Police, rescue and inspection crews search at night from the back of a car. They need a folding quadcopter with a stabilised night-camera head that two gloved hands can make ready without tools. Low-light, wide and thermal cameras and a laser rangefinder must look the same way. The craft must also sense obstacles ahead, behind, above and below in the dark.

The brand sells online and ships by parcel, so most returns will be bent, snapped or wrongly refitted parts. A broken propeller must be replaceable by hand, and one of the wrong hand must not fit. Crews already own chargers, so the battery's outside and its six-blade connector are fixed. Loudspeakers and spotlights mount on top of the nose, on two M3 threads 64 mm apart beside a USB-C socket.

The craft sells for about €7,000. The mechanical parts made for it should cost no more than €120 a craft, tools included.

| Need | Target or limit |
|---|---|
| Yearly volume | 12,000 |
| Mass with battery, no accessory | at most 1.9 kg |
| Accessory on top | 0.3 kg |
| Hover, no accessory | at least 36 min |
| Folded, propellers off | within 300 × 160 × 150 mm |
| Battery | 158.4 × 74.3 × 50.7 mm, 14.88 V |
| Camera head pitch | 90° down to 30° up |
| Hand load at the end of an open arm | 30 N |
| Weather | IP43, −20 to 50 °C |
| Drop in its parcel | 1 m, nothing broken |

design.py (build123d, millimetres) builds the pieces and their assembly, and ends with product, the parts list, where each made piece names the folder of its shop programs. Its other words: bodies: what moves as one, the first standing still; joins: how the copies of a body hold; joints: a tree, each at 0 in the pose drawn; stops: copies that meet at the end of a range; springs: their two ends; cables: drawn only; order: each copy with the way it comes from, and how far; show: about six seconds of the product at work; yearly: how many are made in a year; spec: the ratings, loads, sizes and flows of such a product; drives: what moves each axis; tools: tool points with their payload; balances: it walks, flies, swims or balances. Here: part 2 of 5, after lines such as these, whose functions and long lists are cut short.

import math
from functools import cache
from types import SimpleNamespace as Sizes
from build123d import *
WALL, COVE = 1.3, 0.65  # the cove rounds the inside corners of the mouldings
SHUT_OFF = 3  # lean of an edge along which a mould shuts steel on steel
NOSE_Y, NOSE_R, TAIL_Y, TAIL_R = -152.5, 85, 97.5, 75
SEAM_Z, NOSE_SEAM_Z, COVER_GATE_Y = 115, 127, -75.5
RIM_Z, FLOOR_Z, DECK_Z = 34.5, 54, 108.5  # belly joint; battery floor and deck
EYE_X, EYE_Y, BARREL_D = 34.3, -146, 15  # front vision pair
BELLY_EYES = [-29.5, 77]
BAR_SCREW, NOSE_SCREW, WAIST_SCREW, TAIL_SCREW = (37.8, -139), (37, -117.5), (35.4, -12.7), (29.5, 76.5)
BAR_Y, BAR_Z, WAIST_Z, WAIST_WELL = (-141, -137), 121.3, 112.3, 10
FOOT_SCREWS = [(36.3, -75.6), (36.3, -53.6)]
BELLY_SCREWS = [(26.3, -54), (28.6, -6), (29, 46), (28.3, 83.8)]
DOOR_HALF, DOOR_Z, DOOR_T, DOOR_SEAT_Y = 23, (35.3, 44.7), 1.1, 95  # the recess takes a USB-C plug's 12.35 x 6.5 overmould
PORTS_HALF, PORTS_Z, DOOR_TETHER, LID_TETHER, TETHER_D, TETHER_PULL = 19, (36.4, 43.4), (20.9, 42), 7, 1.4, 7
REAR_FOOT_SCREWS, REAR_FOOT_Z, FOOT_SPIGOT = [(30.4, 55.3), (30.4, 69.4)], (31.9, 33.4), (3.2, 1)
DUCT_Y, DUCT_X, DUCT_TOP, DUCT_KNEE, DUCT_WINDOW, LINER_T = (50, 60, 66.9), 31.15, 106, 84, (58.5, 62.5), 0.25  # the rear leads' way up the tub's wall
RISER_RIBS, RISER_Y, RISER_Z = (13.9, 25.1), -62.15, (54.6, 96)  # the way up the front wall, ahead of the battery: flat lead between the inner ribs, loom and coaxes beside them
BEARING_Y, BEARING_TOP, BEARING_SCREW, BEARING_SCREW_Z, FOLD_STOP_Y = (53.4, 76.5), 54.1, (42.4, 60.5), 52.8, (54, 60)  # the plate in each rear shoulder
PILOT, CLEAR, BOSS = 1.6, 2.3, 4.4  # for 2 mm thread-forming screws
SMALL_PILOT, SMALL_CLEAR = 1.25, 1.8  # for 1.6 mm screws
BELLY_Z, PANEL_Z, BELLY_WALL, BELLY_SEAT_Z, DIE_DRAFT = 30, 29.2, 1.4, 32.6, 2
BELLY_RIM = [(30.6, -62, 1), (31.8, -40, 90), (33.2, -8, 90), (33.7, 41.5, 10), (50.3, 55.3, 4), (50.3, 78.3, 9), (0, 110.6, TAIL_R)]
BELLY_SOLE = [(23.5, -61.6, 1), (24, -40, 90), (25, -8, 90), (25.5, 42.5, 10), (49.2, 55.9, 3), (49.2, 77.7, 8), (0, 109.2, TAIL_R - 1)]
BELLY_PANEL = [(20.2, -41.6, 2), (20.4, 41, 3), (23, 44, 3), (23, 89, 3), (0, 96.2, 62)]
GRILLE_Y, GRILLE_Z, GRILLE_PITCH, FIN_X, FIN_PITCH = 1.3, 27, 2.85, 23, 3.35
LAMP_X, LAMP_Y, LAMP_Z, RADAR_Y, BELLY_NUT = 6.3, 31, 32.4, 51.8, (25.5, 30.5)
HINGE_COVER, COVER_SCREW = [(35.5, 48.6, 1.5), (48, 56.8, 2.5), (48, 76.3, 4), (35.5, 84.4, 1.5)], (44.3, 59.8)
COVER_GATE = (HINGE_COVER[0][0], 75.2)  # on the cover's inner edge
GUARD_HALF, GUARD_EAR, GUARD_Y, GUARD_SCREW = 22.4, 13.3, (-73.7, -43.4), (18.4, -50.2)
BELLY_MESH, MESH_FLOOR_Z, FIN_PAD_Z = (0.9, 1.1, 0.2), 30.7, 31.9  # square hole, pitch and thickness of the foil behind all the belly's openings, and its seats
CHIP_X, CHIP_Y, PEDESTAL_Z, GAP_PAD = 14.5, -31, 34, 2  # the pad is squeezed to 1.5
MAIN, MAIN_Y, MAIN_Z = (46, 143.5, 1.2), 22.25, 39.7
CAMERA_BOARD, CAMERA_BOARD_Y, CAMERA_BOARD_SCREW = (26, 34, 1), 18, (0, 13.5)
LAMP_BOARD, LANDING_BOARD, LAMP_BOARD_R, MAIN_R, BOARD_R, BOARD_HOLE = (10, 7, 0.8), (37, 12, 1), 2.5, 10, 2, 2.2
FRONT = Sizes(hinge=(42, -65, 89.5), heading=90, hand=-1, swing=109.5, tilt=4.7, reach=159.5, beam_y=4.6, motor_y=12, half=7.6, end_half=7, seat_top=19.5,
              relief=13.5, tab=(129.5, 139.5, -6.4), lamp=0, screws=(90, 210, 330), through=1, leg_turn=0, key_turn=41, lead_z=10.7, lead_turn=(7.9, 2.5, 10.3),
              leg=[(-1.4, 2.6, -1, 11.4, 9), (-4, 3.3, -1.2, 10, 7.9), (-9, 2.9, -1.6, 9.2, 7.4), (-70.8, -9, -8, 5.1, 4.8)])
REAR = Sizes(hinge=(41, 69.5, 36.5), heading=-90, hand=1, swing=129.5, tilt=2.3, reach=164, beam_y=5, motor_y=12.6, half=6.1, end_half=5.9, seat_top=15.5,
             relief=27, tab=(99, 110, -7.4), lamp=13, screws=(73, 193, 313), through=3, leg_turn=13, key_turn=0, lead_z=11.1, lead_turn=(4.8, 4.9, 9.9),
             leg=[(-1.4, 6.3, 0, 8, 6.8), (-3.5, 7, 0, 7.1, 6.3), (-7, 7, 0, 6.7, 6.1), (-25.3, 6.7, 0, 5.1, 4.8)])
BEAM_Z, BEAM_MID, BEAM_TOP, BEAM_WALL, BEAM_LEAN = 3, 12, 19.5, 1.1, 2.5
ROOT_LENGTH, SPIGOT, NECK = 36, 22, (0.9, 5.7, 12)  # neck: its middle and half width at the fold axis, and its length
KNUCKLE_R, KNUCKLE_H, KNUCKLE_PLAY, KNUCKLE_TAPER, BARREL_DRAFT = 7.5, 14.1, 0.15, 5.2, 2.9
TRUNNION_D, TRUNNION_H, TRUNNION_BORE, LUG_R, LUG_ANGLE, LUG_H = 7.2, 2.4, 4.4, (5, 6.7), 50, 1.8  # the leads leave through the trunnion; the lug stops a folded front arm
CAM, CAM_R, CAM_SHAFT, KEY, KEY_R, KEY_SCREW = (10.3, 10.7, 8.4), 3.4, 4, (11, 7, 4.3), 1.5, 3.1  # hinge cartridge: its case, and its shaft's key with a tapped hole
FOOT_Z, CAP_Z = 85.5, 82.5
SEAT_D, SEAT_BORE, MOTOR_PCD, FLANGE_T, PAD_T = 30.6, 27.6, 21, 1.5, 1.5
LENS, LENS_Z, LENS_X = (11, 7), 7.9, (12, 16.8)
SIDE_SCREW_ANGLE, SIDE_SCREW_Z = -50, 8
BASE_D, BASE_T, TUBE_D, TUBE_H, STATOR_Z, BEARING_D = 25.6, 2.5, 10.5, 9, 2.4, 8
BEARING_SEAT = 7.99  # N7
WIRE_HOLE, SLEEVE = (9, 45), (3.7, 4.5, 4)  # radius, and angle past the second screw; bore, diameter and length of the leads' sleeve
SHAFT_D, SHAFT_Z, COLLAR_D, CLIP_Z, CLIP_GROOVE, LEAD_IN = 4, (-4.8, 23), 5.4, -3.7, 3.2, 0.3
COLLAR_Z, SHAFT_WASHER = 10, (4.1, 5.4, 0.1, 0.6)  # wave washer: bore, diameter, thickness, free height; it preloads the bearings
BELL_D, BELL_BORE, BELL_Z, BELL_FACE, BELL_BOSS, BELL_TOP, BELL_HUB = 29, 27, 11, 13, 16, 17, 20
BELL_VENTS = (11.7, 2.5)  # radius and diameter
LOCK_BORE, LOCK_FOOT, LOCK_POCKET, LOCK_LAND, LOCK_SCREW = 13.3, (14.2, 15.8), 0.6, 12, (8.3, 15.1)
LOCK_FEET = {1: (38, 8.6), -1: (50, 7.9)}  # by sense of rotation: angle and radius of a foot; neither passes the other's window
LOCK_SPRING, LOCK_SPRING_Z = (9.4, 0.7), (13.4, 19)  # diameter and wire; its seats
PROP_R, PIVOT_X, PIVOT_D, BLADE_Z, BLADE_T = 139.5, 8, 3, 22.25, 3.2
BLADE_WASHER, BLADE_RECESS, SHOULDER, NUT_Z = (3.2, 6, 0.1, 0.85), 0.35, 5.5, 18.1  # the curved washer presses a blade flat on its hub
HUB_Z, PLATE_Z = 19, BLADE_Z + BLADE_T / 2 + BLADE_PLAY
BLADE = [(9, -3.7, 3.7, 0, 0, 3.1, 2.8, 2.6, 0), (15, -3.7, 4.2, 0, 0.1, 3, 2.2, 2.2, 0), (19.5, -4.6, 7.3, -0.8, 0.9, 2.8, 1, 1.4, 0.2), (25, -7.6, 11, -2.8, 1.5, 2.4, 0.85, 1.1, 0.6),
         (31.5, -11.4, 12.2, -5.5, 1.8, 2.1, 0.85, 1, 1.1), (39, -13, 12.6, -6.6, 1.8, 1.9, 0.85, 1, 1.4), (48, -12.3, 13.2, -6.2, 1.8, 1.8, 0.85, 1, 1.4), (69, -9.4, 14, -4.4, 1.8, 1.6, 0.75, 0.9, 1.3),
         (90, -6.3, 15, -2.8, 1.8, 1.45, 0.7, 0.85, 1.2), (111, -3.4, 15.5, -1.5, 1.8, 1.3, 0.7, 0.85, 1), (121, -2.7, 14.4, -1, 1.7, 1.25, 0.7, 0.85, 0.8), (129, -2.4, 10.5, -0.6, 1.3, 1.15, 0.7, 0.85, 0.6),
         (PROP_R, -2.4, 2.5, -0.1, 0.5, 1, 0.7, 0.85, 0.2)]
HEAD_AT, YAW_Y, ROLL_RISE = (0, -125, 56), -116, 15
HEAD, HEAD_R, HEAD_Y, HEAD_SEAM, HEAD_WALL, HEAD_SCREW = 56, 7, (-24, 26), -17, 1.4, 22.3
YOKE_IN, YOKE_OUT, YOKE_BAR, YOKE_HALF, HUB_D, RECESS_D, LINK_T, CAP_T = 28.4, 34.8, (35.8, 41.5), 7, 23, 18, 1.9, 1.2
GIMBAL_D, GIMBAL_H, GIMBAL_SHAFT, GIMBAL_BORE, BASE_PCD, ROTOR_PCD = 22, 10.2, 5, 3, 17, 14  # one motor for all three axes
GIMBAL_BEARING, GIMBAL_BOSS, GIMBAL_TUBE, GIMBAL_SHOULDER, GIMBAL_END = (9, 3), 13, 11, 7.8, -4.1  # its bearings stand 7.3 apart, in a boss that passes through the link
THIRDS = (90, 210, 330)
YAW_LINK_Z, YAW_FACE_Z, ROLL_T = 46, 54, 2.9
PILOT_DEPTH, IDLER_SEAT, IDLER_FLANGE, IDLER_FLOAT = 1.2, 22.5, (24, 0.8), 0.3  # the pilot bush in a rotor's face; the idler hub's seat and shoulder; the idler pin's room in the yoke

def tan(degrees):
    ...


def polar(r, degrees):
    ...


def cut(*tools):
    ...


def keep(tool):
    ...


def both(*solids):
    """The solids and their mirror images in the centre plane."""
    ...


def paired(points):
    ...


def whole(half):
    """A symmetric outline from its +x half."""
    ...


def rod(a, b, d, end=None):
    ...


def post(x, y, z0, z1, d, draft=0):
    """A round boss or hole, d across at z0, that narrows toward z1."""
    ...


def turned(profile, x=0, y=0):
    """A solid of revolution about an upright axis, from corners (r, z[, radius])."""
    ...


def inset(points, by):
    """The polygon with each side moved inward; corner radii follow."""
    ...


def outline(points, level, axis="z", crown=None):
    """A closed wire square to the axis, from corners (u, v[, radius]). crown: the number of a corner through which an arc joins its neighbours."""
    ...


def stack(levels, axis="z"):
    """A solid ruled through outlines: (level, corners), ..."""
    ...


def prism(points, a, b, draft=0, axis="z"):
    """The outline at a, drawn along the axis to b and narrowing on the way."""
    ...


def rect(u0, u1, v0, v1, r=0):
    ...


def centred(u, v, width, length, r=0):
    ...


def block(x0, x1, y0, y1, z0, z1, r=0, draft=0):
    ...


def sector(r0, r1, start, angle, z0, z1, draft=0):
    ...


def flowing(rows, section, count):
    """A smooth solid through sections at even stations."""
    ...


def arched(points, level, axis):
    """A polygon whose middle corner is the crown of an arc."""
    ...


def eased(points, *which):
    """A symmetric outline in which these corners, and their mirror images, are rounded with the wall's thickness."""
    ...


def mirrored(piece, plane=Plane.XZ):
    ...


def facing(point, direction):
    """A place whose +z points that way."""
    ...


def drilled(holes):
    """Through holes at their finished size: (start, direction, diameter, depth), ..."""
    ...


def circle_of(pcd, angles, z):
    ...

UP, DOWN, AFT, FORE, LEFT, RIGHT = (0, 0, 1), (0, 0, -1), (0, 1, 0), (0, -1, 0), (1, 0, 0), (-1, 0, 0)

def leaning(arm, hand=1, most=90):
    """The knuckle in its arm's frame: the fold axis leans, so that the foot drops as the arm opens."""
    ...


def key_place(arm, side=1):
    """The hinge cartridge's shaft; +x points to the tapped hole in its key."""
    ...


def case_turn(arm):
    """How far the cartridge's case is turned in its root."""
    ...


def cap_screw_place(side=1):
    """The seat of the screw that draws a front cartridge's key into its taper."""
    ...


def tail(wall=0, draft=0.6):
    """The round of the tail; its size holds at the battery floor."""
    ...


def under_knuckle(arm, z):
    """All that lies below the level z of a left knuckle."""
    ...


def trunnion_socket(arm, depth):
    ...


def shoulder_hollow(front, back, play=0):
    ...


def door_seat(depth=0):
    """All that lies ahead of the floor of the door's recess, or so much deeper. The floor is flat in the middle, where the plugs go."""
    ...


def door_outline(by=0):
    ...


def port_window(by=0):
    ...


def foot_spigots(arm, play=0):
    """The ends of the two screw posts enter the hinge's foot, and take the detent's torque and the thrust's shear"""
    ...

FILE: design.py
def liner_plan():
    (front, upper, lower), knee, height = DUCT_Y, DUCT_KNEE - FLOOR_Z, DUCT_TOP - FLOOR_Z
    return [(front - 1.8, 0.2, 0.5), (lower + 1.3, 0.2, 0.5), (lower + 1.3, knee, 1), (upper, knee + 2, 1), (upper, height, 1), (front - 1.8, height, 0.5)]


def make_duct_liner():
    """Film that shuts the rear leads off from the pack."""
    with BuildPart() as liner:
        add(prism(liner_plan(), 0, LINER_T))
    return liner.part


def riser_liner_plan():
    return rect(-RISER_RIBS[1] - 0.7, RISER_RIBS[1] + 0.7, 0, RISER_Z[1] - RISER_Z[0], 1)


def make_riser_liner():
    """Film over the leads on the front wall, 0.5 clear of a pack that is pushed right home."""
    with BuildPart() as liner:
        add(prism(riser_liner_plan(), 0, LINER_T))
    return liner.part


def vision_bar_holes():
    return [((x, y, BAR_Z), UP, 1.6, 4.6) for x, y in paired([BAR_SCREW])]


@cache
def vision_bar_casting():
    """One stiff bar keeps the front pair's base line."""
    back, z = BAR_Y[1], NOSE_SEAM_Z
    with BuildPart() as bar:
        add(prism(rect(-EYE_X, EYE_X, z - 4.6, z + 4.6), back, BAR_Y[0], 2, "y"))
        add(both(rod((EYE_X, back, z), (EYE_X, BAR_Y[0], z), 11, 10.7), prism(rect(BAR_SCREW[0] - 2.4, BAR_SCREW[0] + 1.9, BAR_Z, z), back, BAR_Y[0], 0.6, "y")))
        cut(*both(rod((EYE_X, back + 1, z), (EYE_X, BAR_Y[0], z), 7.35, 7.1), prism(rect(1, 27.5, z - 3, z + 3, 1.5), back, BAR_Y[0] + 1.6, 4, "y")))
    return bar.part


def make_vision_bar():
    with BuildPart() as bar:
        add(vision_bar_casting())
        cut(*drilled(vision_bar_holes()))
    return bar.part


def make_camera_ring():
    with BuildPart() as ring:
        with BuildSketch():
            Circle(6.4)
            Circle(5.45, mode=Mode.SUBTRACT)
            # A flat keeps the gate's mark clear of the seat
            split(bisect_by=Plane.YZ.offset(6.05), keep=Keep.BOTTOM)
        extrude(amount=1.6)
    return ring.part


def make_beacon_dome():
    with BuildPart() as dome:
        with BuildSketch(Plane.XZ):
            with BuildLine():
                Polyline((6.4, 1), (7.5, 1), (7.5, 0), (4.2, 0), (4.2, 1))
                ThreePointArc((4.2, 1), (3, 4.2), (0.8, 5.5))
                Polyline((0.8, 5.5), (0, 5.5), (0, 7.5), (0.8, 7.5))
                ThreePointArc((0.8, 7.5), (4.7, 5.5), (6.4, 1))
            make_face()
        revolve(axis=Axis.Z)
    return dome.part


def tether(length):
    """A stalk from z = 0 downward, with a head that is pulled through its hole once and stays behind the wall"""
    r = TETHER_D / 2
    return turned([(0, 0.3), (r, 0.3), (r, -length), (r + 0.55, -length), (r + 0.55, -length - 0.4), (0.5, -length - 2), (0, -length - 2)])


def make_port_lid():
    """Its plug is squeezed in the mouth of a USB-C socket, and is slotted for the 6.69 x 0.7 tongue."""
    with BuildPart() as lid:
        with BuildSketch():
            SlotOverall(21.6, 12.6, rotation=90)
        extrude(amount=1.5)
        fillet(lid.edges().group_by(Axis.Z)[-1], 0.6)
        with BuildSketch():
            SlotOverall(8.6, 2.85, rotation=90)
            Rectangle(1, 7, mode=Mode.SUBTRACT)
        extrude(amount=-2.5)
        add(tether(WALL + TETHER_PULL).moved(Pos(0, LID_TETHER)))
    return lid.part


def make_tail_door():
    """A flange that seats in the recess, and a plug, 0.15 tight, with a bead behind the wall; the plug is cut away round the sockets."""
    (low, high), (x, z) = PORTS_Z, DOOR_TETHER
    with BuildPart() as door:
        add((port_window(-0.15) & tail(0.5)).cut(tail(DOOR_T + 2.8)))
        add((port_window(-0.5) & tail(DOOR_T + 1.9)).cut(tail(DOOR_T + 2.8), *both(block(PORTS_HALF - 1, 30, 80, 100, 30, 50))))
        cut(block(-14.6, 14.6, 80, DOOR_SEAT_Y, MAIN_Z - MAIN[2] - 0.5, 50), block(-30, 30, 80, DOOR_SEAT_Y - 0.7, MAIN_Z - MAIN[2] - 0.3, MAIN_Z + 0.3))
        add((door_outline(0.1) & tail()).cut(door_seat()))
        add(prism([(TAIL_Y - 1, low - 0.4), (TAIL_Y + 1, low - 0.4), (TAIL_Y + 1, low + 0.4), (TAIL_Y - 1, low + 1.6)], -6.5, 6.5, axis="x"))
        seat = TAIL_Y - TAIL_R + math.sqrt((TAIL_R - DOOR_T) ** 2 - x * x)
        add(tether(1.5 + TETHER_PULL).moved(facing((x, seat, z), AFT)))
    return door.part


def key_socket(arm):
    """A taper for the cartridge's key: its 1.4 N m press the flanks with 26 MPa."""
    by = 0.01 + 2 * tan(KNUCKLE_TAPER)
    return prism(inset(centred(0, 0, *KEY[:2], KEY_R), -by), 2 - KNUCKLE_PLAY, -KNUCKLE_PLAY - KEY[2] - 2, KNUCKLE_TAPER).moved(key_place(arm))


FOOT_PLAN = [(33.8, -79.6, 1), (41, -78.5, 3), (49, -73, 5), (49, -61, 6), (39.5, -50.6, 2), (33.8, -50.6, 1)]
REAR_FOOT_PLAN = [(27.6, 52.3, 1), (34.2, 52.3), (34.2, 46.5, 0.6), (49.3, 55.9, 3.5), (49.3, 77.6, 8), (34.2, 87, 0.6), (34.2, 72.3), (27.6, 72.3, 1)]
REAR_FOOT_TAB, REAR_FOOT_BLOCK = rect(27.8, 38, 52.5, 72.1, 1), rect(35.4, 46.4, 62.6, 76.8, 2.5)

@cache
def make_left_hinge_foot():
    """The lower ear of a front hinge: it keys the cartridge's shaft."""
    with BuildPart() as foot:
        add(prism(FOOT_PLAN, FOOT_Z, 92, 0.8) & under_knuckle(FRONT, -KNUCKLE_PLAY))
        cut(key_socket(FRONT), *(post(*p, 80, 95, CLEAR) for p in FOOT_SCREWS), *foot_spigots(FRONT, 0.06))
        cut(block(39.5, 43.5, -76.3, -72.4, FOOT_Z, FOOT_Z + 1.8, 1, 2), block(35.1, 37.6, -72.5, -68, FOOT_Z, FOOT_Z + 2.2, 0.9, 2))
    return foot.part


def make_right_hinge_foot():
    return mirrored(make_left_hinge_foot(), Plane.YZ)


@cache
def make_left_rear_foot():
    """The lower ear of a rear hinge. It is screwed to the frame, and its block stands in a pocket of the belly plate, which it locates."""
    with BuildPart() as foot:
        add(prism(REAR_FOOT_PLAN, RIM_Z, 38, 2) & under_knuckle(REAR, -KNUCKLE_PLAY))
        add([prism(REAR_FOOT_TAB, RIM_Z, REAR_FOOT_Z[1], 2), prism(REAR_FOOT_BLOCK, RIM_Z, REAR_FOOT_Z[0], 2)])
        cut(key_socket(REAR), *(post(*p, 30, 40, CLEAR) for p in REAR_FOOT_SCREWS), *foot_spigots(REAR, 0.06), post(*COVER_SCREW, 30, 40, 2.6))
    return foot.part


def make_right_rear_foot():
    return mirrored(make_left_rear_foot(), Plane.YZ)


def fold_stop():
    """The block that a folded rear root's inner flank bears on."""
    x, y, z = REAR.hinge
    start, end = NECK[0] - NECK[1], REAR.beam_y - REAR.half - 0.1
    flank = lambda v: (x + start + (end - start) * min((y - v) / NECK[2], 1) + (BEARING_TOP - z - BEAM_MID) * tan(BEAM_LEAN) - 0.04, v)
    return prism([(34.6, FOLD_STOP_Y[0]), flank(FOLD_STOP_Y[0]), flank(y - NECK[2]), flank(FOLD_STOP_Y[1]), (34.6, FOLD_STOP_Y[1])], BEARING_TOP, z + BEAM_MID, BEAM_LEAN)


@cache
def make_left_bearing_plate():
    """The upper bearing of a rear hinge, a closed ring 3 wide or more: full thrust presses it with 89 N, 6 MPa, toward the tub's wall and the rib.."""
    with BuildPart() as plate:
        add(shoulder_hollow(*BEARING_Y, 0.05) & block(30, 60, 40, 90, 40, BEARING_TOP))
        apron = (32.4, 33.6, DUCT_WINDOW[0] + 0.25, DUCT_Y[2] - 0.25)
        add(block(apron[0], 35, *apron[2:], 50, BEARING_TOP))
        cut(under_knuckle(REAR, KNUCKLE_H + KNUCKLE_PLAY))
        add([fold_stop(), block(*apron, 52, 37.2, draft=0.55)])
        cut(trunnion_socket(REAR, 5), post(*BEARING_SCREW, 45, 60, SMALL_CLEAR), post(*BEARING_SCREW, BEARING_SCREW_Z, 45, 3.3, -1))
    return plate.part


def make_right_bearing_plate():
    return mirrored(make_left_bearing_plate(), Plane.YZ)


@cache
def make_left_hinge_cap():
    with BuildPart() as cap:
        rim = [(33.9, -79.4, 0.8), (40.6, -78.2, 3), (48.8, -72.8, 5), (48.8, -63, 4), (39.4, -50.2, 2), (33.9, -50.2, 0.8)]
        swell = [(33.93, -79.3, 0.8), (40.3, -77.9, 3), (48.2, -72.5, 5), (48.2, -63.5, 4), (39, -50.7, 2), (33.93, -50.6, 0.8)]  # it covers the corner of the cartridge's key
        sole = [(33.95, -79.2, 0.8), (40, -77.7, 3), (44.6, -73.4, 3), (44, -63.5, 4), (38.7, -51.2, 2), (33.95, -51, 0.8)]
        add(stack([(FOOT_Z, rim), (CAP_Z + 1.3, swell), (CAP_Z, sole)]))
        # The chin that blends it into the tub's wall
        add(stack([(CAP_Z, [(33.95, -72.5, 0.3), (37.6, -66, 3), (37.6, -54, 2), (33.95, -51.4, 0.3)]), (CAP_Z - 2, [(34, -63, 0.2), (34.8, -62, 0.5), (34.8, -54.4, 0.5), (34, -53.4, 0.2)])]))
        cut(block(30, FOOT_SCREWS[0][0] + 2, FOOT_SCREWS[0][1] - 2, FOOT_SCREWS[0][1] + 2, CAP_Z, CAP_Z + 1.7, 1.95), post(*FOOT_SCREWS[0], 80, 90, CLEAR))
        cut(*(s.moved(cap_screw_place()) for s in (post(0, 0, 0, -3, 3.4, -KNUCKLE_TAPER), post(0, 0, 0, 3, SMALL_CLEAR, -KNUCKLE_TAPER))), key_socket(FRONT).cut(under_knuckle(FRONT, -KNUCKLE_PLAY - KEY[2] - 0.15)))
        cut(block(30, FOOT_SCREWS[1][0] + 2, FOOT_SCREWS[1][1] - 2, FOOT_SCREWS[1][1] + 2, FOOT_Z, FOOT_Z - 1.8, 1.95), block(35.2, 39.6, -72.3, -68.2, FOOT_Z, FOOT_Z - 1.7, 1.5, 2))
    return cap.part


def make_right_hinge_cap():
    return mirrored(make_left_hinge_cap(), Plane.YZ)


# ---- Belly
def belly_skin(wall=0):
    between = [tuple(0.72 * a + 0.28 * b for a, b in zip(p, q)) for p, q in zip(BELLY_RIM, BELLY_SOLE)]
    return stack([(BELLY_Z + wall, inset(whole(BELLY_SOLE), wall * 0.7)), (BELLY_Z + 2.2 + wall * 0.8, inset(whole(between), wall)), (RIM_Z + wall, inset(whole(BELLY_RIM), wall - 0.2 * bool(wall)))])


def belly_holes():
    """Tapped after casting."""
    return [*(((x, y, BELLY_Z - 1), UP, 3, 8) for x, y in paired([BELLY_NUT])), *(((x, y, BELLY_Z + 1.6), UP, 2, 4.4) for x, y in paired([GUARD_SCREW])),
            *(((x, y, BELLY_Z + 0.6), UP, 2, RIM_Z - BELLY_Z - 0.6) for x, y in paired([COVER_SCREW]))]


def shoulder_pockets(by=0):
    """For the rear hinge's foot, and to core the shoulder"""
    floor = REAR_FOOT_Z[0] - 0.15 - by
    return [prism(inset(plan, -0.1 - by), RIM_Z + 1, floor, 2) for plan in (inset(REAR_FOOT_BLOCK, -0.04), rect(30, 40.6, 52.2, 72.3, 1), [(34.6, 78.1, 0.8), (42, 78.1, 0.6), (34.6, 83.6, 0.6)])]


def bezel_gate_way(by=0):
    """A notch at each end of the lamp opening, behind its outer edge, takes the bezel's gate mark"""
    return prism(inset(centred(0, LAMP_Y, 28, 3.2, 0.8), -by), LAMP_Z - 4 - by, 36, -DIE_DRAFT)


# Middle, width and length of the openings in the +x half: slots of the grille, gaps between the side fins, small vents
GRILLE_SLOTS = [(x, GRILLE_Y, 1.55, 2 * math.sqrt(12.2 ** 2 - x * x)) for x in (GRILLE_PITCH * (k + 0.5) for k in range(4))]
FIN_SLOTS = [(FIN_X, -18 + k * FIN_PITCH, 4.8, 2.1) for k in range(12)]
SMALL_VENTS = [(GRILLE_PITCH * (k + 0.5), y, 1.6, 1.7) for y, ks in ((19.4, range(6)), (-16, range(1, 6)), (-18.8, range(3, 6))) for k in ks]


@cache
def belly_casting():
    floor = BELLY_Z + BELLY_WALL
    with BuildPart() as plate:
        add([belly_skin(), prism(whole(BELLY_PANEL), BELLY_Z, PANEL_Z, 12)])
        cut(belly_skin(BELLY_WALL) & block(-33, 33, -70, 110, 20, 40, draft=-1.5), *(block(-19, 19, *span, floor + 0.1, MESH_FLOOR_Z, 2, 10) for span in ((-39, 40.3), (63.3, 90))))
        keep(block(-60, 60, -70, 120, 20, RIM_Z))
        # Shoulders under the rear knuckles
        cut(*both(prism(inset(HINGE_COVER, -0.1), BELLY_Z + 0.6, BELLY_Z - 1, -DIE_DRAFT), *shoulder_pockets()))
        # Room for the gate mark of each hinge cover
        cut(*both(prism(centred(COVER_GATE[0] - 0.2, COVER_GATE[1], 1, 4.2, 0.4), BELLY_Z + 1, BELLY_Z - 1, -DIE_DRAFT)))
        # Seats of the side fins' mesh and of the gimbal guard
        add(both(block(19.2, 26.6, -21, 21.9, floor - 0.3, FIN_PAD_Z, 1, 10)))
        add([block(-GUARD_HALF - 1.6, GUARD_HALF + 1.6, -61.4, GUARD_Y[1] + 1.7, floor - 0.2, floor + 1.6, 1, 3), *both(post(*GUARD_SCREW, floor + 1.5, BELLY_Z + 6, 5, 2))])
        cut(block(-GUARD_HALF - 0.3, GUARD_HALF + 0.3, -70, GUARD_Y[1] + 0.3, BELLY_Z - 1, BELLY_Z + 1.6, 2.2, 2))
        # Fan housing, lamp surround, fisheye collars, guards and cooling ribs
        add([stack([(PANEL_Z, centred(0, GRILLE_Y, 32, 31.6, 5)), (GRILLE_Z, centred(0, GRILLE_Y, 28.4, 28.4, 3.4))]), prism(centred(0, LAMP_Y, 31, 18, 8.9), PANEL_Z, 27.8, 30),
             *(post(0, y, floor + 0.5, 26.8, 19.8, 2) for y in BELLY_EYES)])
        add([stack([(z, rect(-half, half, y0 + back, y1 - back, 0.5)) for z, half, back in ((PANEL_Z + 0.3, 1.3, 0), (26.3, 1.2, 0.15), (22.5, 0.9, 1.2))]) for y0, y1 in ((-20.3, -15), (62.6, 68), (86, 91.3))])
        add(both(*(prism(rect(x - 0.7, x + 0.7, -40, -23.4, 0.6), PANEL_Z, PANEL_Z - 0.9, 8) for x in (11.9, 14.6, 17.3)),
                 *(prism(rect(x - 0.7, x + 0.7, 65.2, 90.6 - x * x / 130, 0.6), PANEL_Z, PANEL_Z - 0.9, 8) for x in (13, 15.7, 18.4, 21.1)),
                 block(CHIP_X - 4, CHIP_X + 4, CHIP_Y - 6, CHIP_Y + 6, floor - 0.9, PEDESTAL_Z, 1.5, 3), block(14.6, LANDING_BOARD[0] / 2, LAMP_Y - 6, LAMP_Y + 6, floor - 0.9, LAMP_Z, 1, 3),
                 *(post(x, y, floor - 0.5, BELLY_SEAT_Z + 1.4, 6.9, 2) & belly_skin(0.5) for x, y in BELLY_SCREWS), post(*BELLY_NUT, BELLY_Z - 1, RIM_Z + 1, 6.4, -1)))
        cut(block(-12.8, 12.8, GRILLE_Y - 12.8, GRILLE_Y + 12.8, GRILLE_Z + 1.3, 36, 2.5, -3), prism(centred(0, LAMP_Y, 26.8, 14.4, 7.1), 27, 36, -DIE_DRAFT),
            prism(centred(0, RADAR_Y, 41.6, 20.6, 2.6), PANEL_Z + 0.6, 27, -DIE_DRAFT), block(-19.3, 19.3, RADAR_Y - 7.4, RADAR_Y + 7.4, PANEL_Z, 36, 1, -DIE_DRAFT),
            *(turned([(0, 25), (7.75, 25), (7.6, 28.8), (5.3, 28.8), (5.45, 36), (0, 36)], 0, y) for y in BELLY_EYES))
        cut(bezel_gate_way())
        # Grille, side fins and small vents: each has its size at the outer face, and widens inward
        opening = lambda slot, r, outer, top: prism(inset(centred(*slot, r), 0.3 * tan(DIE_DRAFT)), outer - 0.3, top, -DIE_DRAFT)
        cut(*both(*(opening(slot, 0.7, GRILLE_Z, 29) for slot in GRILLE_SLOTS), *(opening(slot, 0.3, BELLY_Z, 36) for slot in FIN_SLOTS), *(opening(vent, 0.3, PANEL_Z, 33) for vent in SMALL_VENTS),
                  *(turned([(0, 28), (2.25, 28), (2.1, BELLY_SEAT_Z), (1.25, BELLY_SEAT_Z), (1.37, 36), (0, 36)], x, y) for x, y in BELLY_SCREWS)))
    return plate.part


def make_belly_plate():
    with BuildPart() as plate:
        add(belly_casting())
        cut(*drilled(belly_holes()))
    return plate.part


@cache
def make_left_hinge_cover():
    with BuildPart() as cover:
        add(prism(HINGE_COVER, BELLY_Z + 0.6, BELLY_Z - 1.5, 12))
        # The facet on its outer rear corner
        cut(block(-30, 30, -30, 30, -5, 0).moved(Pos(42, 72, BELLY_Z - 1.5) * Rot(0, 0, 32) * Rot(0, -7.5, 0)))
        cut(post(*COVER_SCREW, BELLY_Z - 2, BELLY_Z - 0.4, 4.3), post(*COVER_SCREW, 20, 40, CLEAR))
    return cover.part


def make_right_hinge_cover():
    return mirrored(make_left_hinge_cover(), Plane.YZ)


GUARD_BEND = [(GUARD_Y[1], BELLY_Z), (-71.7, BELLY_Z, 7), (-71.9, BELLY_Z + 9), (-70.4, BELLY_Z + 9), (-70.1, BELLY_Z + 1.6, 5.4), (GUARD_Y[1], BELLY_Z + 1.6)]


def beyond_guard_ear(by=0):
    """All that lies outboard of an ear's inner edge. The edge leans, where the mould shuts off"""
    x, knee = GUARD_EAR + by, BELLY_Z + 1.6
    return prism([(x, 20), (x, knee), (x + 10 * tan(SHUT_OFF), knee + 10), (50, knee + 10), (50, 20)], -90, -40, axis="y")


def make_gimbal_guard():
    """The plate behind the gimbal; the travel cover's catch hooks into its slot."""
    with BuildPart() as guard:
        add(both((prism(GUARD_BEND, 0, GUARD_HALF, axis="x") & beyond_guard_ear()) & block(-GUARD_HALF, GUARD_HALF, -90, GUARD_Y[1], BELLY_Z + 9.1, BELLY_Z - 1, 2, 0.7)))
        add(block(-GUARD_EAR - 0.1, GUARD_EAR + 0.1, *GUARD_Y, BELLY_Z, BELLY_Z + 1.6))
        cut(prism(centred(0, GUARD_Y[0] + 3, 16.8, 3, 1.4), 25, 35), *both(post(*GUARD_SCREW, 25, 35, CLEAR), post(*GUARD_SCREW, 25, BELLY_Z + 0.6, 4.6)))
    return guard.part


def make_radar_window():
    with BuildPart() as window:
        with BuildSketch():
            RectangleRounded(41.4, 20.4, 2.5)
        extrude(amount=1.2)
    return window.part


def make_lamp_bezel():
    """Two reflector cups; z = 0 is the face that carries the lamp board."""
    with BuildPart() as bezel:
        add(prism(centred(0, 0, 26.7, 14.3, 7.1), -3, -4.4))
        add(both(post(LAMP_X, 0, -3.1, 0, 12.4, 18)))
        cut(*both(rod((LAMP_X, 0, -4.4), (LAMP_X, 0, 0), 11.6, 5.4)))
    return bezel.part


# ---- Arms
def beam_section(x, y, half, wall=0, bottom=BEAM_Z, top=BEAM_TOP):
    """Round-backed above, chamfered below, widest at BEAM_MID. Its hollow and the spigot in it have round corners"""
    side = lambda z: (half - abs(z - BEAM_MID) * tan(BEAM_LEAN), z)
    points = [(y + u, v) for u, v in inset(whole([(half - 3, bottom), side(bottom + 3), side(BEAM_MID), side(BEAM_MID + 2.5), (0, top)]), wall)]
    return arched(eased(points, 0, 1) if wall else points, x, "x")


def beam(*sections):
    return Solid.make_loft([beam_section(*s) for s in sections], ruled=True)


def root_channel(arm):
    """The wire way, from the spigot to the fold axis; it narrows all the way, for its slide."""
    end, roof = ROOT_LENGTH + SPIGOT + 1, 12.6 + arm.relief * tan(arm.tilt) * 0.7
    near, far = (lambda x, s=s: arm.beam_y + s * (arm.half - 2.45 - (end - x) * tan(0.55)) for s in (-1, 1))
    duct = lambda x, y1, z0, z1, below, above: (x, [(near(x), z0, below), (y1, z0, below), (y1, z1, above), (near(x), z1, above)])
    return stack([duct(-1.5, near(-1.5) + 3, 8.6, 12.3, 0.8, 0.8), duct(4, near(4) + 4.7, 8.1, 12.5, 1, 1), duct(13, far(13) - 0.4, 6.4, 12.9, 2.3, 1.2),
                  duct(arm.relief + 2, far(arm.relief + 2), 6.1, roof, 2.6, 1.4), duct(end, far(end), 5.5, 16.4, 3.1, 3.1)], "x")


def knuckle_core(arm):
    """The cartridge's pocket, the room above it in which the leads turn up, and the bell mouth of the trunnion's bore."""
    r, roof, waist = TRUNNION_BORE / 2, KNUCKLE_H - 1.7, KNUCKLE_H + TRUNNION_H - 0.7
    pocket = prism(inset(centred(0, 0, *CAM[:2], CAM_R), -0.01), 0, roof, KNUCKLE_TAPER).moved(Rot(0, 0, case_turn(arm)))
    bell = turned([(0, roof - 0.1), (3.95, roof - 0.1), (r + 0.25, roof + 0.9, 2.6), (r, waist), (0, waist)])
    return pocket.fuse(bell).moved(leaning(arm))


def trunnion():
    """Its bore is rounded off at the top, where the leads bend away."""
    r, outer, top = TRUNNION_BORE / 2, TRUNNION_D / 2, KNUCKLE_H + TRUNNION_H
    return turned([(0, KNUCKLE_H), (outer, KNUCKLE_H), (outer - TRUNNION_H * tan(5), top), (r + 0.07, top, 0.7), (r, top - 0.7), (0, top - 0.7)])


def root(arm):
    """The arm's root; its knuckle leans with the fold axis, the barrel only as far as its draft allows. 30 N at the motor shears the spigot's glue with 1.2 MPa."""
    lean, y, half = leaning(arm), arm.beam_y, arm.half
    with BuildPart() as piece:
        add(beam((0, *NECK[:2]), (NECK[2], y, half + 0.1), (ROOT_LENGTH, y, half)))
        cut(turned([(0, KNUCKLE_H), (arm.relief, KNUCKLE_H), (arm.relief + 11, KNUCKLE_H + 11), (0, KNUCKLE_H + 11)]).moved(lean))
        barrel = turned([(0, -1), *((KNUCKLE_R - abs(z - BEAM_MID) * tan(BARREL_DRAFT), z) for z in (-1, BEAM_MID, KNUCKLE_H + 1)), (0, KNUCKLE_H + 1)])
        add([barrel.moved(leaning(arm, most=BARREL_DRAFT - 0.6)) & block(-10, 10, -10, 10, 0, KNUCKLE_H).moved(lean), trunnion().moved(lean)])
        if arm is FRONT:
            add(sector(*LUG_R, 180 - LUG_ANGLE / 2, LUG_ANGLE, KNUCKLE_H, KNUCKLE_H + LUG_H, 6).moved(lean))
        add(beam((ROOT_LENGTH, y, half, BEAM_WALL + 0.06), (ROOT_LENGTH + SPIGOT, y, half, BEAM_WALL + 0.08 + SPIGOT * tan(0.55))))
        cut(root_channel(arm), knuckle_core(arm))
    return piece.part


def beam_core(arm):
    """The hollow of the beam, drawn by a slide; it opens into the motor seat under the deck."""
    x, y, deck = arm.reach, arm.motor_y, arm.seat_top - BASE_T - FLANGE_T
    core = beam((ROOT_LENGTH - 1, arm.beam_y, arm.half, BEAM_WALL - 0.01), (x, arm.beam_y, arm.half, BEAM_WALL + (x - ROOT_LENGTH) * tan(0.55)))
    ramp = prism([(x - 26, 21), (x - 14, deck - 0.6), (x + 1, deck - 0.8), (x + 1, 21)], -20, 30, axis="y")
    return core.cut(ramp, post(x, y, 0, 25, SEAT_BORE - 1))


def side_screw_place():
    return Pos(0, 0, SIDE_SCREW_Z - BEAM_Z) * Rot(0, 0, SIDE_SCREW_ANGLE) * Rot(0, 90, 0)


def lamp_window(arm):
    """A window in front; at the rear a notch, which a tongue of the leg closes."""
    low = 2 if arm.lamp else LENS_Z - LENS[1] / 2 - 0.05
    return prism(rect(-LENS[0] / 2 - 0.05, LENS[0] / 2 + 0.05, low, LENS_Z + LENS[1] / 2 + 0.05, 0.8), 11.5, 17, axis="x").moved(Pos(arm.reach, arm.motor_y) * Rot(0, 0, arm.lamp))


def gusset_hollow(arm, r):
    """Between the two webs, up to this radius about the seat; a slide forms it."""
    x, y = arm.reach, arm.motor_y
    hollow = prism(rect(x - 27, x - 10, 7.7, 12.8, 0.5), arm.beam_y + arm.end_half + 0.15, 60, -0.6, "y")
    return hollow.cut(post(x, y, 0, 20, 2 * r), block(x - r, x, 0, y, 0, 20))


def arm_moulding(arm):
    x, y, top, r = arm.reach, arm.motor_y, arm.seat_top, SEAT_D / 2
    deck, (tab0, tab1, tab_y) = top - BASE_T - FLANGE_T, arm.tab
    flank = arm.beam_y + arm.end_half
    with BuildPart() as piece:
        add(beam((ROOT_LENGTH, arm.beam_y, arm.half), (x - 2, arm.beam_y, arm.end_half)))
        cut(turned([(0, top - 0.2), (r + 0.4, top - 0.2), (r + 9, top + 6), (0, top + 6)], x, y))
        add(turned([(0, BEAM_Z), (r - 0.15, BEAM_Z), (r, BEAM_MID), (r - 0.15, top), (0, top)], x, y))
        # Two webs to the seat, and the tab that keeps a folded arm from being squeezed onto the body
        gusset = [(x - 25, flank - 0.8), (x - 8, flank - 0.8), (x - 11.5, y + 9), (x - 16, flank + 3, 9)]
        add(stack([(6.5, inset(gusset, 0.3)), (BEAM_MID, gusset), (14, inset(gusset, 0.3))]))
        cut(gusset_hollow(arm, r + 0.05))
        add(prism([(tab0 - 1, arm.beam_y - 4), (tab0 + 1, tab_y, 1.6), (tab1 - 1, tab_y, 1.6), (tab1 + 1, arm.beam_y - 4)], BEAM_MID, BEAM_MID - 2.4, 3))
        # The room under the deck, and the motor's recess, whose cove clears the chamfer of its base
        cut(turned([(0, 2), (SEAT_BORE / 2, 2), (SEAT_BORE / 2 - (deck - 2) * tan(0.8), deck, COVE), (0, deck)], x, y),
            turned([(0, top + 1), (BASE_D / 2 + 0.1, top + 1), (BASE_D / 2 + 0.1, top - BASE_T, LEAD_IN + 0.1), (0, top - BASE_T)], x, y))
        spots = [Vector(x, y) + Vector(polar(MOTOR_PCD / 2, a)) for a in arm.screws]
        for p, a in list(zip(spots, arm.screws))[:arm.through]:
            add([post(p.X, p.Y, deck + 0.5, BEAM_Z + 1.8, 4.6, 0.8), block(MOTOR_PCD / 2, r - 0.8, -1.6, 1.6, deck + 0.5, BEAM_Z + 1.8, draft=0.8).moved(Pos(x, y) * Rot(0, 0, a))])
        cut(beam_core(arm), *(post(p.X, p.Y, 2, top, CLEAR) for p in spots))
        # Lamp window, and the holes for the shaft's end and the phase wires
        wires = polar(WIRE_HOLE[0], arm.screws[1] + WIRE_HOLE[1])
        cut(lamp_window(arm), post(x, y, 2, top, 10), post(x + wires[0], y + wires[1], deck - 0.1, top, 4.6))
    return piece.part


@cache
def front_arm():
    with BuildPart() as piece:
        add(arm_moulding(FRONT))
        cut(turned([(0, 12), (SMALL_CLEAR / 2, 12), (SMALL_CLEAR / 2, SEAT_D / 2 - 0.9), (2.8, SEAT_D / 2 + 1), (0, SEAT_D / 2 + 1)]).moved(Pos(FRONT.reach, FRONT.motor_y, BEAM_Z) * side_screw_place()))
    return piece.part


def leg_section(z, x, y, a, b):
    """A shield shape with its point outward."""
    return [(x + a, y + 0.45 * b, 0.45 * b), (x + 0.1 * a, y + b, 0.8 * b), (x - a, y + 0.8 * b, 0.55 * b), (x - a, y - 0.8 * b, 0.55 * b), (x + 0.1 * a, y - b, 0.8 * b), (x + a, y - 0.45 * b, 0.45 * b)]


def leg_bore(arm, wall=1.2, over=6):
    """The hollow of a leg, straight from its foot to above its flange."""
    high, low = arm.leg[-2], arm.leg[-1]
    row = lambda z: [p + (q - p) * (z - high[0]) / (low[0] - high[0]) for p, q in zip(high, low)]
    return stack([(z, inset(leg_section(*row(z)), wall)) for z in (low[0] - 1, over)]).moved(Rot(0, 0, arm.leg_turn))


def leg_lean(arm):
    """The leg's own axis in its seat's frame: it is drawn from its mould that way."""
    high, low = arm.leg[-2], arm.leg[-1]
    return Plane((0, 0, 0), x_dir=(high[0] - low[0], 0, low[1] - high[1]), z_dir=(high[1] - low[1], high[2] - low[2], high[0] - low[0])).location if arm.through < 3 else Location()


def along_leg(arm, wire, height):
    """A level outline, drawn along the leg's axis."""
    pull = (leg_lean(arm) * Pos(0, 0, 1)).position
    return Solid.extrude(Face(wire), pull * (height / pull.Z))


def leg_ring(arm, angle, z, d, about):
    """A circle at the level z on a slanted pin that meets a screw's axis at the level about."""
    pull = (leg_lean(arm) * Pos(0, 0, 1)).position
    return Wire.make_circle(d / 2, Plane(Vector(*polar(MOTOR_PCD / 2, angle), about) + pull * ((z - about) / pull.Z)))


def leg_wells(arm):
    """Counterbore and clearance hole of each screw."""
    return [along_leg(arm, leg_ring(arm, a, 0.6, d, about), height) for a in arm.screws[:arm.through] for d, about, height in ((4.2 if arm.lamp else 4.45, -0.45, -3), (CLEAR + 0.1, 1.2, 2))]


def leg_moulding(arm):
    r, stand = SEAT_D / 2 - 0.15, leg_lean(arm).inverse()
    solids = [turned([(0, -FLANGE_T), (r - 0.7, -FLANGE_T), (r, 0), (0, 0)]), stack([(row[0], leg_section(*row)) for row in arm.leg]).moved(Rot(0, 0, arm.leg_turn))]
    # Screw bosses and the locating lip
    lips = [sector(12.3, SEAT_BORE / 2 - (0.12 if arm.lamp else 0.3), a + 28, 64, -1, 0).faces().sort_by(Axis.Z)[-1].outer_wire() for a in arm.screws[:2]]
    solids += [*(along_leg(arm, leg_ring(arm, a, 0, 6, 0.6), 1.8) for a in arm.screws[:arm.through]), *(along_leg(arm, lip, 1.1) for lip in lips)]
    if arm.lamp:
        solids.append((sector(13.6, r, -30, 60, 0, LENS_Z - LENS[1] / 2 - BEAM_Z - 0.05) & block(10, 17, 0.1 - LENS[0] / 2, LENS[0] / 2 - 0.1, 0, 5)).moved(Rot(0, 0, arm.lamp)))
    else:
        solids.append(along_leg(arm, outline(rect(10.2, 13.2, -3.6, 1.2, 0.6), 0).moved(Rot(0, 0, SIDE_SCREW_ANGLE)), SIDE_SCREW_Z - BEAM_Z + 2.2))
    with BuildPart() as piece:
        add([s.moved(stand) for s in solids])
        cut(*(s.moved(stand) for s in [leg_bore(arm, over=0.01), *leg_wells(arm)]))
        if not arm.lamp:
            cut(leg_flute(arm).moved(stand))
    return piece.part


def leg_flute(arm):
    """The groove down the outer face of a long leg; it runs out toward the foot."""
    high, low = arm.leg[-2], arm.leg[-1]
    face = lambda z: [p + (q - p) * (z - high[0]) / (low[0] - high[0]) for p, q in zip(high, low)]
    return stack([(z, rect(x + a - depth, x + a + 2, y - 1.3, y + 1.3, 0.4)) for level, depth in ((-12, 0), (-13, 0.4), (-52, 0.4), (-60, -0.05)) for z, x, y, a, _ in [face(level)]])


def leg_pilot():
    place = leg_lean(FRONT).inverse() * side_screw_place()
    start, end = (place * Pos(0, 0, 13.6)).position, (place * Pos(0, 0, 12.6)).position
    return [(tuple(start), tuple(end - start), SMALL_PILOT, 4)]


@cache
def front_leg():
    with BuildPart() as piece:
        add(leg_moulding(FRONT))
        cut(*drilled(leg_pilot()))
    return piece.part


@cache
def make_front_right_root():
    return root(FRONT)


def make_front_left_root():
    return mirrored(make_front_right_root())


@cache
def make_rear_left_root():
    return root(REAR)


def make_rear_right_root():
    return mirrored(make_rear_left_root())


def make_front_right_arm():
    return front_arm()


def make_front_left_arm():
    return mirrored(front_arm())


@cache
def make_rear_left_arm():
    return arm_moulding(REAR)


def make_rear_right_arm():
    return mirrored(make_rear_left_arm())


def make_front_right_leg():
    return front_leg()


def make_front_left_leg():
    return mirrored(front_leg())


@cache
def make_rear_left_leg():
    return leg_moulding(REAR)


def make_rear_right_leg():
    return mirrored(make_rear_left_leg())


def make_foot_pad():
    section = leg_section(0, 0, 0, *FRONT.leg[-1][3:])
    with BuildPart() as pad:
        add([prism(section, 0, -PAD_T, 8), prism(inset(section, 1.25), 0, 1.5, 10)])
    return pad.part


def make_lamp_lens():
    """z = 0 is the face that carries the lamp board."""
    depth = LENS_X[1] - LENS_X[0]
    with BuildPart() as lens:
        add(stack([(0, centred(0, 0, *LENS, 0.9)), (depth - 0.8, inset(centred(0, 0, *LENS, 0.9), 0.05)), (depth, inset(centred(0, 0, *LENS, 1.3), 0.8))]))
        cut(prism(inset(centred(0, 0, *LENS, 1.6), 1.1), 0, depth - 1.3, 1))
    return lens.part


# ---- Rotor motors and propellers
def motor_base_holes():
    return [*((p, DOWN, 2, BASE_T) for p in circle_of(MOTOR_PCD, (0, 120, 240), 0)), *(((*polar(WIRE_HOLE[0], a), 0), DOWN, SLEEVE[1], BASE_T) for a in (WIRE_HOLE[1], -WIRE_HOLE[1], 180))]

def turned_piece(profile, holes=()):
    """Revolved about z from corners (r, z), then drilled."""
    with BuildPart() as piece:
        with BuildSketch(Plane.XZ):
            with BuildLine():
                Polyline(*profile, close=True)
            make_face()
        revolve(axis=Axis.Z)
        if holes:
            cut(*drilled(holes))
    return piece.part


MOTOR_BASE = [(BEARING_D / 2 + LEAD_IN, -BASE_T), (BASE_D / 2 - LEAD_IN, -BASE_T), (BASE_D / 2, LEAD_IN - BASE_T), (BASE_D / 2, 0), (6, 0), (6, STATOR_Z), (TUBE_D / 2, STATOR_Z),
              (TUBE_D / 2, TUBE_H - LEAD_IN), (TUBE_D / 2 - LEAD_IN, TUBE_H), (BEARING_D / 2 + LEAD_IN, TUBE_H), (BEARING_SEAT / 2, TUBE_H - LEAD_IN), (BEARING_SEAT / 2, LEAD_IN - BASE_T)]


def make_motor_base():
    return turned_piece(MOTOR_BASE, motor_base_holes())


def shaft_profile(stock=0):
    """It slides into the bearings, and is bonded there while the wave washer preloads them. It is 0.03 tight in the bell; the groove is for a DIN 6799 clip. stock is left for grinding."""
    r, tight, (low, high) = SHAFT_D / 2 - 0.01 + stock, SHAFT_D / 2 + 0.015 + stock, SHAFT_Z
    return [(0, low), (r - LEAD_IN, low), (r, low + LEAD_IN), (r, CLIP_Z), (CLIP_GROOVE / 2, CLIP_Z), (CLIP_GROOVE / 2, CLIP_Z + 0.65), (r, CLIP_Z + 0.65), (r, COLLAR_Z),
            (COLLAR_D / 2, COLLAR_Z), (COLLAR_D / 2, BELL_Z), (tight, BELL_Z), (tight, high - LEAD_IN), (tight - LEAD_IN, high), (0, high)]


def make_motor_shaft():
    return turned_piece(shaft_profile())


def bell_cap_holes():
    return [*((p, DOWN, 1.6, BELL_FACE - BELL_Z) for p in circle_of(2 * LOCK_SCREW[0], (0, 180), BELL_FACE)),
            *((p, DOWN, BELL_VENTS[1], BELL_FACE - BELL_Z) for p in circle_of(2 * BELL_VENTS[0], range(30, 360, 60), BELL_FACE))]


SPIGOT_R = BELL_BORE / 2 - 0.02  # room for the glue
SPRING_GRIP = LOCK_SPRING[0] / 2 - LOCK_SPRING[1] + 0.02  # the spring's end coil stays on the bell when the propeller is off
BELL_CAP = [(SHAFT_D / 2 + LEAD_IN, BELL_Z), (SPIGOT_R - LEAD_IN, BELL_Z), (SPIGOT_R, BELL_Z + LEAD_IN), (SPIGOT_R, BELL_Z + 1), (BELL_D / 2, BELL_Z + 1), (BELL_D / 2, BELL_FACE), (LOCK_BORE / 2 - 0.05, BELL_FACE),
            (LOCK_BORE / 2 - 0.05, LOCK_SPRING_Z[0]), (SPRING_GRIP, LOCK_SPRING_Z[0]), (SPRING_GRIP, LOCK_SPRING_Z[0] + 0.8), (SPRING_GRIP - LEAD_IN, BELL_BOSS), (SHAFT_D / 2, BELL_BOSS), (SHAFT_D / 2, BELL_Z + LEAD_IN)]


def make_bell_cap():
    return turned_piece(BELL_CAP, bell_cap_holes())


def make_vent_ring():
    """Two of these on a bell leave its two rows of vents."""
    with BuildPart() as ring:
        with BuildSketch(Plane.XY.offset(1)):
            Circle(BELL_D / 2)
            Circle(BELL_HUB / 2 + 0.05, mode=Mode.SUBTRACT)
        extrude(amount=1)
        cut(*(sector(11.7, 12.9, a + 10, 40, 0, 3) for a in range(0, 360, 60)))
        add([sector(11.8, BELL_D / 2 - 0.2, a - 4, 8, 0, 1) for a in range(0, 360, 60)])
    return ring.part


def lock_turn(sense):
    """How far a propeller is turned to come off: the way that its motor runs."""
    return sense * (LOCK_FEET[sense][0] + LOCK_LAND)


def lock_sectors(sense, r0, r1, z0, z1, play=0, turn=0):
    angle = LOCK_FEET[sense][0] + 2 * play
    return [sector(r0, r1, a + turn - angle / 2, angle, z0, z1) for a in (90, 270)]


def over_feet(sense, top):
    """Two wedges that stand on the feet. Their flanks lean: they are the legs' flanks, along which the hub's mould shuts off"""
    half = LOCK_FEET[sense][0] / 2
    return [prism([(0, 0), polar(BELL_HUB, a - half), polar(BELL_HUB, a + half)], LOCK_FOOT[1], top, -SHUT_OFF) for a in (90, 270)]


def lock_openings(sense, by=0):
    """The seat's bore and its two windows."""
    return [post(0, 0, BELL_FACE - 1, BELL_TOP + 1, LOCK_BORE + 2 * by), *lock_sectors(sense, 6, LOCK_FEET[sense][1] + 0.2 + by, BELL_FACE - 1, BELL_TOP + 1, 2, lock_turn(sense))]


def seat_turn(sense):
    """The seat's screws stand in the middle of what the lock leaves solid."""
    return lock_turn(sense) / 2


def prop_seat(sense):
    """The motor's half of the twist lock. The feet's pockets have a wall each way, for driving and for braking."""
    (angle, reach), roof, (screw, step) = LOCK_FEET[sense], LOCK_FOOT[1], LOCK_SCREW
    run = angle + abs(lock_turn(sense)) + 2
    with BuildPart() as seat:
        add(post(0, 0, BELL_FACE, BELL_TOP, BELL_HUB, 0.6))
        cut(*lock_openings(sense), *lock_sectors(sense, 6, reach + 0.2, BELL_FACE, roof, 1), *(sector(6, reach + 0.2, a + seat_turn(sense) - run / 2, run, BELL_FACE, roof - LOCK_POCKET) for a in (90, 270)))
        for a in (0, 180):
            cut(*(s.moved(Rot(0, 0, a + seat_turn(sense))) for s in (block(6, 11, -1.8, 1.8, step, BELL_TOP), post(screw, 0, BELL_FACE, step, SMALL_CLEAR - 0.1))))
    return seat.part


def make_ccw_seat():
    return prop_seat(1)


def make_cw_seat():
    return prop_seat(-1)


def prop_hub(sense):
    """The bar that carries the blades, with the lock's two feet. The motor shaft centres it."""
    under, stem = BLADE_Z - BLADE_T / 2, LOCK_BORE / 2 - 0.15
    with BuildPart() as hub:
        with BuildSketch(Plane.XY.offset(HUB_Z)):
            SlotCenterToCenter(2 * PIVOT_X, 7.4)
        extrude(amount=under - HUB_Z)
        add([post(0, 0, HUB_Z, under - 0.3, 2 * stem), post(0, 0, HUB_Z, BELL_TOP, 7, 2), *both(post(PIVOT_X, 0, HUB_Z, NUT_Z, 6.6, 2)), prism(centred(0, 0, 6.4, 6.4, 2), under, PLATE_Z, 1)])
        legs = lock_sectors(sense, stem - 1.45, stem, LOCK_FOOT[1], HUB_Z, 4)
        add([*(leg & wedge for leg, wedge in zip(legs, over_feet(sense, HUB_Z))), *lock_sectors(sense, stem - 1.45, LOCK_FEET[sense][1], *LOCK_FOOT)])
        nut = [polar(4.05 / math.sqrt(3), a) for a in range(30, 390, 60)]
        cut(post(0, 0, BELL_TOP, PLATE_Z, SHAFT_D + 0.22, 0.5), *both(post(PIVOT_X, 0, NUT_Z, PLATE_Z, PIVOT_D + 0.05), prism(nut, NUT_Z, NUT_Z + 1.6).moved(Pos(PIVOT_X, 0))))
    return hub.part


def make_ccw_hub():
    return prop_hub(1)


def make_cw_hub():
    return prop_hub(-1)


def coil(d, wire, length):
    with BuildPart() as spring:
        with BuildSketch():
            Circle(d / 2)
            Circle(d / 2 - wire, mode=Mode.SUBTRACT)
        extrude(amount=length)
    return spring.part


def make_lock_spring():
    return coil(*LOCK_SPRING, LOCK_SPRING_Z[1] - LOCK_SPRING_Z[0])


def make_hub_plate():
    with BuildPart() as plate:
        with BuildSketch():
            SlotCenterToCenter(2 * PIVOT_X, 7.4)
        extrude(amount=1.6)
        with Locations((PIVOT_X, 0, 1.6), (-PIVOT_X, 0, 1.6)):
            CounterBoreHole((PIVOT_D + 0.05) / 2, 2.5, PLATE_Z - NUT_Z - SHOULDER)
    return plate.part


def mean_line(x, trail, lead, trail_z, lead_z, thick, tail, nose, camber):
    """The section's tail, its thickest place, and the centre of its nose."""
    x, lead = x - PIVOT_X, lead - nose / 2
    return [Vector(x, trail, trail_z), Vector(x, 0.42 * trail + 0.58 * lead, 0.42 * trail_z + 0.58 * lead_z + camber), Vector(x, lead, lead_z)]


def blade_section(*row):
    mean, (thick, tail, nose) = mean_line(*row), row[5:8]
    back, face = ([p + Vector(0, 0, s * t / 2) for p, t in zip(mean, (tail, thick, nose))] for s in (1, -1))
    return Wire([Edge.make_spline(back), Edge.make_three_point_arc(back[2], mean[2] + Vector(0, 0.45 * nose, 0), face[2]), Edge.make_spline(face[::-1]), Edge.make_line(face[0], back[0])])


@cache
def make_ccw_blade():
    """Drawn about its pivot."""
    with BuildPart() as blade:
        add(flowing(BLADE, blade_section, 30))
        add(turned([(0, -BLADE_T / 2), (4.15, -BLADE_T / 2), (4.2, 0), (4.15, BLADE_T / 2), (0, BLADE_T / 2)]))
        # The rib that stiffens the neck
        add([prism([(4, -2.6), (10, -1.6, 1.3), (10, 1.6, 1.3), (4, 2.6)], 0.5, BLADE_T / 2 + 0.1, 5).cut(post(0, 0, 0, 3, 8.3))])
        Hole(PIVOT_D / 2 + 0.06)
        cut(post(0, 0, BLADE_T / 2 - BLADE_RECESS, BLADE_T, BLADE_WASHER[1] + 0.3))
    return blade.part


def make_cw_blade():
    return mirrored(make_ccw_blade())


# ---- Gimbal motor; z = 0 is the back of its base
def gimbal_base_holes():
    return [*((p, UP, 1.6, 2.2) for p in circle_of(BASE_PCD, THIRDS, 0)), ((0, -BASE_PCD / 2, 0), UP, 2, 2.2)]


BOSS_Z, BOSS_R, GIMBAL_SEAT = -LINK_T, GIMBAL_BOSS / 2 - 0.01, GIMBAL_BEARING[0] - 0.01
GIMBAL_BASE = [(BOSS_R - LEAD_IN, BOSS_Z), (BOSS_R, BOSS_Z + LEAD_IN), (BOSS_R, 0), (GIMBAL_D / 2, 0), (GIMBAL_D / 2, 2.2), (6.1, 2.2), (6.1, 3.4), (GIMBAL_TUBE / 2, 3.4),
               (GIMBAL_TUBE / 2, 6.9), (GIMBAL_TUBE / 2 - LEAD_IN, 7.2), (GIMBAL_SEAT / 2, 7.2), (GIMBAL_SEAT / 2, BOSS_Z)]


def make_gimbal_base():
    return turned_piece(GIMBAL_BASE, gimbal_base_holes())


def gimbal_rotor_holes():
    return [(p, DOWN, 1.6, 2.2) for p in circle_of(ROTOR_PCD, THIRDS, GIMBAL_H)]


JOURNAL_R = GIMBAL_SHAFT / 2 - 0.01  # room for retaining compound
RING_Z, RING_GROOVE = (BOSS_Z - 1.3, BOSS_Z - 0.6), 4.8  # for a DIN 471 circlip, which carries the camera if the compound lets go
GIMBAL_ROTOR = [(GIMBAL_BORE / 2, GIMBAL_END), (JOURNAL_R - 0.2, GIMBAL_END), (JOURNAL_R, GIMBAL_END + 0.2), (JOURNAL_R, RING_Z[0]), (RING_GROOVE / 2, RING_Z[0]), (RING_GROOVE / 2, RING_Z[1]), (JOURNAL_R, RING_Z[1]),
                (JOURNAL_R, GIMBAL_SHOULDER), (3, GIMBAL_SHOULDER), (3, 8), (10.28, 8), (10.28, 9), (GIMBAL_D / 2, 9), (GIMBAL_D / 2, GIMBAL_H),
                (GIMBAL_SHAFT / 2, GIMBAL_H), (GIMBAL_SHAFT / 2, GIMBAL_H - PILOT_DEPTH), (GIMBAL_BORE / 2, GIMBAL_H - PILOT_DEPTH)]
PILOT_H = PILOT_DEPTH + LINK_T
PILOT_BUSH = [(GIMBAL_BORE / 2, 0), (JOURNAL_R - LEAD_IN, 0), (JOURNAL_R, LEAD_IN), (JOURNAL_R, PILOT_H), (GIMBAL_BORE / 2, PILOT_H)]


def make_gimbal_rotor():
    """End plate and hollow shaft in one."""
    return turned_piece(GIMBAL_ROTOR, gimbal_rotor_holes())


def make_pilot_bush():
    """Centres a rotor on its link to 0.02 before the screws go in. It is a loose piece, since the head slides into the yoke sideways"""
    return turned_piece(PILOT_BUSH)


# ---- Gimbal links and head
PITCH_MOTOR = Plane((YOKE_IN - GIMBAL_H, 0, 0), x_dir=AFT, z_dir=LEFT).location
ROLL_FRAME = Rot(ROLL_RISE, 0, 0)
ROLL_MOTOR = Plane((0, YOKE_BAR[1] + GIMBAL_H, 0), x_dir=RIGHT, z_dir=FORE).location
YAW_MOTOR = Plane((0, YAW_Y - HEAD_AT[1], YAW_FACE_Z + GIMBAL_H), x_dir=LEFT, z_dir=DOWN).location


def motor_holes(place, pcd, z, way, depth, extra=()):
    """Clearance holes for a gimbal motor's screws, and its cable ways."""
    along = tuple((place * Pos(0, 0, way)).position - place.position)
    return [(tuple((place * Pos(x, y, z)).position), along, d, depth) for x, y, d in [*((*polar(pcd / 2, a), SMALL_CLEAR) for a in THIRDS), *extra]]


BOSS_WAY, LEAD_WAY, PILOT_WAY = (0, 0, GIMBAL_BOSS + 0.1), (0, -BASE_PCD / 2, 2.2), (0, 0, GIMBAL_SHAFT)


def head_section(by=0):
    return inset(centred(0, 0, HEAD, HEAD, HEAD_R), by)


def head_cup(wall=0):
    """Square, with draft and a rounded back."""
    back, r = HEAD_Y[1] - wall, 6.2 - wall
    taper = (back - r - HEAD_SEAM) * tan(0.8)
    rounding = Solid.make_loft([outline(head_section(wall + taper + r * (1 - math.cos(math.radians(a)))), back - r + r * math.sin(math.radians(a)), "y") for a in (0, 17, 34, 51, 68, 82)])
    return stack([(HEAD_SEAM - wall, head_section(wall)), (back - r, head_section(wall + taper))], "y").fuse(rounding)


HEAD_CORNERS = [(x, z) for x in (HEAD_SCREW, -HEAD_SCREW) for z in (HEAD_SCREW, -HEAD_SCREW)]
POST_END, HEAD_SCREW_Y = -5, 15


def head_housing_holes():
    return [*motor_holes(PITCH_MOTOR, BASE_PCD, 0, -1, 3.5, [LEAD_WAY]), *(((x, HEAD_SCREW_Y, z), FORE, 2.2, HEAD_SCREW_Y - POST_END) for x, z in HEAD_CORNERS),
            *(((0, CAMERA_BOARD_Y, z), AFT, 1.6, 8.6) for z in (CAMERA_BOARD_SCREW[1], -CAMERA_BOARD_SCREW[1]))]


def head_side_holes():
    """The pitch motor's well, and the idler's seat, whose slide goes on to flatten the seat of the motor screws."""
    face = YOKE_IN - GIMBAL_H
    return [rod((face, 0, 0), (46, 0, 0), GIMBAL_D + 0.5, GIMBAL_D + 1.2), rod((face - LINK_T, 0, 0), (-46, 0, 0), 20.8, 22.1)]


IDLER_X = 0.5 - HEAD / 2  # the hub's outer face


def head_seats():
    """Diameter and floor of the idler hub's shoulder, of its seat and of the hole for the motor's boss. One set-up machines them, so they are in line."""
    return [(IDLER_FLANGE[0] + 0.2, IDLER_X + IDLER_FLANGE[1]), (IDLER_SEAT, IDLER_X + 3.2), (GIMBAL_BOSS, YOKE_IN - GIMBAL_H + 1)]
